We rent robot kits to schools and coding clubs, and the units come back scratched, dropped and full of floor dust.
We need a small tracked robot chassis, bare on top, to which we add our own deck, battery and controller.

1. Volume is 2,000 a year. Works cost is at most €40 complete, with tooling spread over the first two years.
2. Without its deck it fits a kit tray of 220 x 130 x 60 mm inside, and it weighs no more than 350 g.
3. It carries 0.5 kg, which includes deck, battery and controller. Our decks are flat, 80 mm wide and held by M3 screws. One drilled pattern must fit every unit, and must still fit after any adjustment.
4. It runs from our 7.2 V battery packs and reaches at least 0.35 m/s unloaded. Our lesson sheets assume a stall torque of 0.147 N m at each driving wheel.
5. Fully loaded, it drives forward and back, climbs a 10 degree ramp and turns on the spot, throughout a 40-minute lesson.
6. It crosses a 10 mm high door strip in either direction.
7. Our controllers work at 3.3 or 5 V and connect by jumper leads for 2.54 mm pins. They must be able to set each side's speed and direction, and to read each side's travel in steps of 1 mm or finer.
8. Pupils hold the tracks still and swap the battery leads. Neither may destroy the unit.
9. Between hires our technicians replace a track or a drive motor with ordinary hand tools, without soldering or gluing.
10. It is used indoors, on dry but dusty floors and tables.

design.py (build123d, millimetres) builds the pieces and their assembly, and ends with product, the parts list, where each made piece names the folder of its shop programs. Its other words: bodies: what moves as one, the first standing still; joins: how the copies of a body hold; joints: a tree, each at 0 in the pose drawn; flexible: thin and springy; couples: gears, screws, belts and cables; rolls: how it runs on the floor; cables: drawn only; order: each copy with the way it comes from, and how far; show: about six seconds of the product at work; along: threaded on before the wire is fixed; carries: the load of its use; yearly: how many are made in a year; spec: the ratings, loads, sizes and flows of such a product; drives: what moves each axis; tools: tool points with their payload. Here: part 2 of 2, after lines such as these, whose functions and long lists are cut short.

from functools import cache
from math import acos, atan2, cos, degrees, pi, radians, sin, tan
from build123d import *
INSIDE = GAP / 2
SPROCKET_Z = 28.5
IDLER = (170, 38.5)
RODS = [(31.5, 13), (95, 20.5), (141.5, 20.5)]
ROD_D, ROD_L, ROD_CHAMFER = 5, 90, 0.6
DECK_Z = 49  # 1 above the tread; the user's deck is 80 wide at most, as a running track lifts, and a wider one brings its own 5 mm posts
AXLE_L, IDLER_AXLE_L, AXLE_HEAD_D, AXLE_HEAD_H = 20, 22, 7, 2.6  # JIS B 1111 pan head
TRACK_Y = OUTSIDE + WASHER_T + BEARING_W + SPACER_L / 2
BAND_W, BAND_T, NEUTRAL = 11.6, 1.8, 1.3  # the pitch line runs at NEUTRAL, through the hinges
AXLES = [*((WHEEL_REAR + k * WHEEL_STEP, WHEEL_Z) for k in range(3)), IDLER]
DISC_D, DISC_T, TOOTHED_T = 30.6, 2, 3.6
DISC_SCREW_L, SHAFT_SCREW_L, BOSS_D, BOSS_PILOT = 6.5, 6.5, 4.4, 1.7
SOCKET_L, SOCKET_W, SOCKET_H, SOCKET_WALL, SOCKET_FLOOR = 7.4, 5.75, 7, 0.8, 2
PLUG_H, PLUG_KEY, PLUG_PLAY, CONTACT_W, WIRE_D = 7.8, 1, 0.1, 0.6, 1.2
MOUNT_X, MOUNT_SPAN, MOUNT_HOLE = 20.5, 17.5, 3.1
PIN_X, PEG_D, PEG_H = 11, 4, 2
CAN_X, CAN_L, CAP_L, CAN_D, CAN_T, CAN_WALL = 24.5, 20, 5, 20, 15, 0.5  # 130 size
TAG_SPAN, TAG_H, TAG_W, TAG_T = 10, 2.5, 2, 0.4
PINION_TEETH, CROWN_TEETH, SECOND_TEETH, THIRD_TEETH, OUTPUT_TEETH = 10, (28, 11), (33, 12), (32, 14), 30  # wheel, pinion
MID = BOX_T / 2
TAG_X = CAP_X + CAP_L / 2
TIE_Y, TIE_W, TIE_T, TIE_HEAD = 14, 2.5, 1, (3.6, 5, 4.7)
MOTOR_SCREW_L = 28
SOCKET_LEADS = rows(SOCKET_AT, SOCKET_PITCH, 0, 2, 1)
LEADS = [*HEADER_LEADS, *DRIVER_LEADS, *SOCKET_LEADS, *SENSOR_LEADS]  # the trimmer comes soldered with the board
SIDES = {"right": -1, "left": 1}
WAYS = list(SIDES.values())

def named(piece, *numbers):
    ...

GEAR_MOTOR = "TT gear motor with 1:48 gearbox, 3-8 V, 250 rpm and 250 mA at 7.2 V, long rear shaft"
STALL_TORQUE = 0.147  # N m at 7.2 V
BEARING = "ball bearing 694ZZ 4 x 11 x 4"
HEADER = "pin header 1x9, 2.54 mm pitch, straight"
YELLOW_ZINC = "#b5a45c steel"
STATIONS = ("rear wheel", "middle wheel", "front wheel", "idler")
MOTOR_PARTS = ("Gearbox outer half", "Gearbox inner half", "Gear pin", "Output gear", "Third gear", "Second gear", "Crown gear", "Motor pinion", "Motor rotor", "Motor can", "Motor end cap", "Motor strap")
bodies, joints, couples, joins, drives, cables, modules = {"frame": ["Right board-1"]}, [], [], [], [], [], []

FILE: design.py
for n, (side, way) in enumerate(SIDES.items(), 1):
    pair, out, back = (2 * n - 1, 2 * n), [0, way, 0], [0, -way, 0]
    drive, axis_y = f"{side} sprocket", way * (INSIDE - MID)
    bodies[drive] = [f"{p}-{n}" for p in ("Output gear", "Sprocket toothed disc", "Sprocket outer disc", "Shaft screw")] + named("Sprocket screw", *pair)
    joints.append({"name": drive, "type": "hinge", "on": "frame", "moves": drive, "at": [0, way * TRACK_Y, SPROCKET_Z], "axis": [0, 1, 0]})
    # Turning on the spot with a full load takes 0.03 to 0.06 N m, by the floor: a short duty, of 20 s in a minute at most
    drives.append({"joint": drive, "by": [f"Motor can-{n}", f"Motor rotor-{n}"], "rated": 0.04, "peak": STALL_TORQUE, "speed": 1500, "brake": False})
    driver, driving = drive, f"Output gear-{n}"
    for stage, parts, x, axis, ratio in (
        ("third gear", ["Third gear"], PIN_X, [0, 1, 0], -OUTPUT_TEETH / THIRD_TEETH[1]),
        ("second gear", ["Second gear"], 0, [0, 1, 0], -THIRD_TEETH[0] / SECOND_TEETH[1]),
        ("crown gear", ["Crown gear"], PIN_X, [0, 1, 0], -SECOND_TEETH[0] / CROWN_TEETH[1]),
        ("rotor", ["Motor pinion", "Motor rotor", "Encoder vane"], CAN_X, [1, 0, 0], way * CROWN_TEETH[0] / PINION_TEETH),
    ):
        name = f"{side} {stage}"
        bodies[name] = [f"{p}-{n}" for p in parts]
        joints.append({"name": name, "type": "hinge", "on": "frame", "moves": name, "at": [x, axis_y, SPROCKET_Z], "axis": axis})
        couples.append({"follows": name, "drive": driver, "ratio": ratio, "between": [bodies[name][0], driving]})
        driver, driving = name, bodies[name][0]
    board = f"{side.title()} board-1"
    beads = named("Solder joint", *range((n - 1) * len(LEADS) + 1, n * len(LEADS) + 1))
    joins += [[f"{p}-{n}", board, "solder"] for p in ("Header pins", "Motor driver", "Photo interrupter", "Motor socket")] + [[bead, board, "solder"] for bead in beads]
    joins += [[f"Sprocket toothed disc-{n}", f"Output gear-{n}", "press"], [f"Encoder vane-{n}", f"Motor rotor-{n}", "press"], [f"Cable tie-{n}", "Cross rod-2", "tie"]]
    # Cap and plug hold by their spring contacts, and pull off by hand
    joins += [[f"Jumper cap-{n}", f"Header pins-{n}", "press"], [f"Motor plug-{n}", f"Motor socket-{n}", "press"]]

    # The motor's two leads swing inboard, clear of vane and trimmer, run out along the middle rod under their tie, and rise into the plug
    lead_y, plug_y = way * (INSIDE - MID - CAN_T / 2 - TAG_H + WIRE_D / 2), way * (INSIDE - SOCKET_FLOOR - PLUG_H)
    rod_x, tied_z, bend = RODS[1][0], RODS[1][1] + (ROD_D + WIRE_D) / 2, 5 * WIRE_D
    # Red runs from the upper tag to the socket's pin 1, which is its rear pin on the left and its front pin on the right
    for (x, z), k, colour in zip(SOCKET_LEADS[::way], (1, -1), ("red", "black")):
        lane = way * k * WIRE_D / 2
        tied_x = rod_x - lane
        cables.append({"d": WIRE_D, "finish": f"{colour} plastic", "through": [
            ["frame", [TAG_X + TAG_T / 2, lead_y, SPROCKET_Z + k * TAG_SPAN / 2], [1, 0, 0]],
            ["frame", [rod_x - bend, way * (TIE_Y - TIE_W - bend + lane), tied_z], [1, 0, 0]],
            ["frame", [tied_x, way * (TIE_Y - TIE_W), tied_z], out],
            ["frame", [tied_x, way * (TIE_Y + TIE_W / 2), tied_z], out],
            ["frame", [x, plug_y, z], out],
        ]})

    steps = [
        {"put": [board]},
        {"put": [f"Header bar-{n}", f"Header pins-{n}"], "from": back, "travel": 10},
        {"put": [f"Motor driver-{n}", f"Photo interrupter-{n}", f"Motor socket-{n}"], "from": back, "travel": 10},
        {"put": beads, "from": out, "travel": 5},
        {"group": f"{side} motor", "steps": [{"put": [f"{p}-{n}" for p in MOTOR_PARTS] + named("Gearbox screw", *pair)}, {"put": [f"Encoder vane-{n}"], "from": [1, 0, 0], "travel": 10}]},
        {"put": [f"@{side} motor"], "from": back, "travel": 25},
        {"put": named("Motor screw", *pair), "from": out, "travel": 30},
        {"put": [f"Rear bracket-{n}"], "from": back, "travel": 10},
        {"put": named("Motor nut", *pair), "from": back, "travel": 10},
        {"put": [f"Motor plug-{n}", f"Jumper cap-{n}"], "from": back, "travel": 10},
    ]
    wheels = range(3 * n - 2, 3 * n + 1)
    screws = named("Axle screw", *wheels) + named("Idler screw", n)
    for k, (station, (x, z), screw) in enumerate(zip(STATIONS, AXLES, screws), 4 * n - 3):
        name = f"{side} {station}"
        bodies[name] = named("Bearing outer ring", 2 * k - 1, 2 * k)  # two free rings that the track turns alike
        joints.append({"name": name, "type": "hinge", "on": "frame", "moves": name, "at": [x, way * TRACK_Y, z], "axis": [0, 1, 0]})
        couples.append({"follows": name, "drive": drive, "between": [f"Bearing outer ring-{2 * k}", f"Sprocket toothed disc-{n}"], "belt": f"Track-{n}"})
        stack = [[f"Bearing inner ring-{2 * k}", f"Bearing outer ring-{2 * k}"], [f"Bearing spacer-{k}"], [f"Bearing inner ring-{2 * k - 1}", f"Bearing outer ring-{2 * k - 1}"], [f"Axle washer-{k}"]]
        steps += [
            {"group": f"{name} axle", "steps": [{"put": [screw]}, *({"put": parts, "from": back, "travel": IDLER_AXLE_L + 2} for parts in stack)]},
            {"put": [f"@{name} axle"], "from": out, "travel": 12},
        ]
    steps += [
        {"put": [f"Deck bracket-{n}"], "from": back, "travel": 10},
        {"put": named("Axle nut", *wheels), "from": back, "travel": 10},  # with medium thread locker
        {"put": [f"Idler nut-{n}"], "from": back, "travel": 10},  # only snug until the track is on
        {"group": f"{side} disc stack", "steps": [
            {"put": [f"Sprocket toothed disc-{n}"]},
            {"put": [f"Sprocket outer disc-{n}"], "from": out, "travel": 5},
            {"put": named("Sprocket screw", *pair), "from": out, "travel": 10},
        ]},
        {"put": [f"@{side} disc stack"], "from": out, "travel": 15},
        {"put": [f"Shaft screw-{n}"], "from": out, "travel": 12},
    ]
    modules.append(steps)

# The rod nuts are jammed against the boards in pairs, with medium thread locker; the nuts on plastic have a nylon insert instead
order = [
    *modules[0],
    *({"group": f"rod {k}", "steps": [{"put": [f"Cross rod-{k}"]}, {"put": [f"Rod nut-{k}"], "from": [0, -1, 0], "travel": 15}, {"put": [f"Rod nut-{k + 3}"], "from": [0, 1, 0], "travel": 15}]} for k in (1, 2, 3)),
    *({"put": [f"@rod {k}"], "from": [0, 1, 0], "travel": 15} for k in (1, 2, 3)),
    {"put": named("Rod nut", 7, 8, 9), "from": [0, -1, 0], "travel": 15},
    {"group": "left side", "steps": modules[1]},
    {"put": ["@left side"], "from": [0, 1, 0], "travel": 20},
    {"put": named("Rod nut", 10, 11, 12), "from": [0, 1, 0], "travel": 15},
    {"put": named("Cable tie", 1, 2), "in_place": "tied"},
    # Each track is eased over its wheels with the idler at the rear of its slot. The idler is drawn forward with 7 N, its bracket is held level,
    # and its screw is tightened into the held lock nut; that setting stands here as fixed
    *({"put": [f"Track-{n}"], "from": [0, way, 0], "travel": 20} for n, way in enumerate(WAYS, 1)),
]


def travel(mm, seconds):
    """Both sprockets drive the chassis to so far ahead of where it stands."""
    turn = degrees(mm / (DISC_D / 2 + NEUTRAL))
    return {"move": {"roll": mm, "right sprocket": turn, "left sprocket": turn}, "seconds": seconds}


def axle_screw_entry(length, grams):
    return {"bought": f"pan head screw M4x{length}, cross recess, JIS B 1111, class 8.8", "material": "steel", "finish": YELLOW_ZINC, "grams": grams,
            "threads": [{"male": True, "d": 4, "pitch": 0.7, "from": [0, 0, 0], "to": [0, 0, -length]}]}


product = {
    "name": "1 tracked robot chassis",
    "yearly": 2000,
    "pieces": {
        "Right board": {"folder": "right_board", "material": "FR4", "finish": "red"},
        "Left board": {"folder": "left_board", "material": "FR4", "finish": "red"},
        "Deck bracket": {"folder": "deck_bracket", "material": "stainless steel 304", "finish": "stainless steel"},
        "Rear bracket": {"folder": "rear_bracket", "material": "stainless steel 304", "finish": "stainless steel"},
        "Bearing spacer": {"folder": "bearing_spacer", "material": "stainless steel 303", "finish": "stainless steel"},
        "Track": {"folder": "track", "material": "TPU", "finish": "black rubber"},  # 85 Shore A
        "Sprocket toothed disc": {"folder": "toothed_disc", "material": "acetal (POM)", "finish": "#b00c10 plastic"},
        "Sprocket outer disc": {"folder": "outer_disc", "material": "acrylic", "finish": "#b00c10 plastic"},
        "Encoder vane": {"folder": "encoder_vane", "material": "acetal (POM)", "finish": "black plastic"},
        "Cross rod": {"bought": f"ROD M{ROD_D}x{ROD_L}", "finish": YELLOW_ZINC},  # class 8.8
        "Rod nut": {"bought": "ISO4032 M5", "finish": YELLOW_ZINC},
        "Axle screw": axle_screw_entry(AXLE_L, 2.25),
        "Idler screw": axle_screw_entry(IDLER_AXLE_L, 2.4),
        "Axle washer": {"bought": "thick plain washer M4, 4.1 x 8 x 2, zinc plated steel", "material": "steel", "finish": "zinc steel", "grams": 0.58},
        "Axle nut": {"bought": "ISO4032 M4"},
        "Idler nut": {"bought": "ISO10511 M4"},
        "Bearing inner ring": {"bought": BEARING, "material": "steel", "finish": "steel", "grams": 0.4},
        "Bearing outer ring": {"bought": BEARING, "material": "steel", "finish": "steel", "grams": 1.3},
        "Motor screw": {"bought": f"ISO7045 M3x{MOTOR_SCREW_L}"},  # this length is sold as DIN 7985
        "Motor nut": {"bought": "ISO10511 M3"},
        "Sprocket screw": {"bought": f"TAPPING 2.2x{DISC_SCREW_L}"},
        "Shaft screw": {"bought": f"TAPPING 2.2x{SHAFT_SCREW_L}", "finish": "blackened steel"},
        "Header bar": {"bought": HEADER, "material": "PBT-GF30", "finish": "black plastic", "grams": 0.2},
        "Header pins": {"bought": HEADER, "material": "brass", "finish": "tin", "grams": 0.35},
        "Jumper cap": {"bought": "jumper cap, 2.54 mm pitch, 3 A", "material": "PBT-GF30", "finish": "black plastic", "grams": 0.1},
        "Motor driver": {"bought": "H-bridge motor driver TA6586, DIP-8, 3-14 V, 5 A", "material": "epoxy", "finish": "black plastic", "grams": 0.5},
        "Photo interrupter": {"bought": "slotted photo interrupter ITR9608-F, 5 mm gap", "material": "PC", "finish": "black plastic", "grams": 0.7},
        "Motor socket": {"bought": "board socket JST B2B-XH-A, 2 pins, 3 A", "material": "PA6", "finish": "white plastic", "grams": 0.25},
        "Motor plug": {"bought": "keyed plug JST XHP-2 with crimp contacts, 3 A", "material": "PA6", "finish": "white plastic", "grams": 0.2},
        "Solder joint": {"bought": "lead-free solder SAC305", "material": "tin", "finish": "tin", "grams": 0.013},
        "Cable tie": {"bought": "cable tie 2.5 x 100, nylon, 80 N", "material": "PA6", "finish": "black plastic", "grams": 0.1, "flexible": True},  # PA66
        "Gearbox outer half": {"bought": GEAR_MOTOR, "material": "ABS", "finish": "#e6c619 plastic", "grams": 3.8},
        "Gearbox inner half": {"bought": GEAR_MOTOR, "material": "ABS", "finish": "#e6c619 plastic", "grams": 3.7},
        "Gearbox screw": {"bought": GEAR_MOTOR, "material": "steel", "finish": "zinc steel", "grams": 0.3},
        "Gear pin": {"bought": GEAR_MOTOR, "material": "steel", "finish": "steel", "grams": 0.4},
        "Output gear": {"bought": GEAR_MOTOR, "material": "acetal (POM)", "finish": "white plastic", "grams": 1},
        "Third gear": {"bought": GEAR_MOTOR, "material": "acetal (POM)", "finish": "white plastic", "grams": 0.6},
        "Second gear": {"bought": GEAR_MOTOR, "material": "acetal (POM)", "finish": "white plastic", "grams": 0.7},
        "Crown gear": {"bought": GEAR_MOTOR, "material": "acetal (POM)", "finish": "white plastic", "grams": 0.6},
        "Motor pinion": {"bought": GEAR_MOTOR, "material": "acetal (POM)", "finish": "white plastic", "grams": 0.1},
        "Motor rotor": {"bought": GEAR_MOTOR, "material": "steel", "finish": "steel", "grams": 6},
        "Motor can": {"bought": GEAR_MOTOR, "material": "steel", "finish": "zinc steel", "grams": 10},
        "Motor end cap": {"bought": GEAR_MOTOR, "material": "PA6", "finish": "white plastic", "grams": 1.2},
        "Motor strap": {"bought": GEAR_MOTOR, "material": "PC", "finish": "clear", "grams": 0.3, "flexible": True},
    },
    "bodies": bodies,
    "joins": joins,
    "joints": joints,
    "couples": couples,
    "drives": drives,
    # Each side has its own circuit, and all of it comes in on that side's header:
    # MP+, MP-: 3 to 8 V (7.2 V usual) from the user's battery; 0.25 A running, 1.2 A stalled, 2.2 A for a moment in reversing.
    #   It feeds the TA6586 bridge (5 A, with heat and current cut-outs) through a resettable fuse, which holds 0.5 A and trips from 1 A
    #   so that a stall can't cook the motor; a diode trips it if the leads are swapped. Fuse and bridge drop 0.1 V running, and 0.4 V in a stall.
    # VCC, GND: 3.3 or 5 V, 20 mA from the user's controller.
    # The jumper cap feeds these two from MP+ instead, through a diode and a 3.3 V regulator, for a single supply.
    #   It may stay on with both supplies: neither reaches the other, and SPEED never rises above 3.3 V or VCC, whichever is higher.
    # Motor: bridge outputs OA, OB, JST XH socket and plug (3 A), red and black AWG 24 leads, the motor's two tags.
    #   On both sides OA is pin 1, the red lead and the upper tag, so the same input runs both tracks the same way.
    # IA, IB: direction and PWM from the controller; pull-downs stop the motor when they are open.
    # Encoder: the vane in the interrupter, copper tracks to the LM393, out on SPEED; 192 pulses a sprocket turn.
    # The chassis has no brake, fan or stop button; the user's switch and 3 A fuse lie ahead of MP+.
    "cables": cables,
    "order": order,
    "rolls": {"along": [1, 0, 0], "wheels": [[f"{side} {STATIONS[k]}", f"Bearing outer ring-{8 * n + 2 * k + 2}"] for n, side in enumerate(SIDES) for k in range(3)]},
    "tools": [{"on": "Deck bracket-1", "at": [(MOUNT_X + IDLER[0]) / 2, 0, DECK_Z], "payload_kg": 0.5}],
    "carries": [{"on": named("Deck bracket", 1, 2) + named("Rear bracket", 1, 2), "newtons": 5}],
    "show": [travel(200, 2), travel(-100, 2.5), travel(0, 1.5)],
    "spec": {"grams": 240, "size": [200, 110, 53], "volts": 7.2, "loads": [{"joint": f"{side} sprocket", "newton_metres": STALL_TORQUE} for side in SIDES]},
}
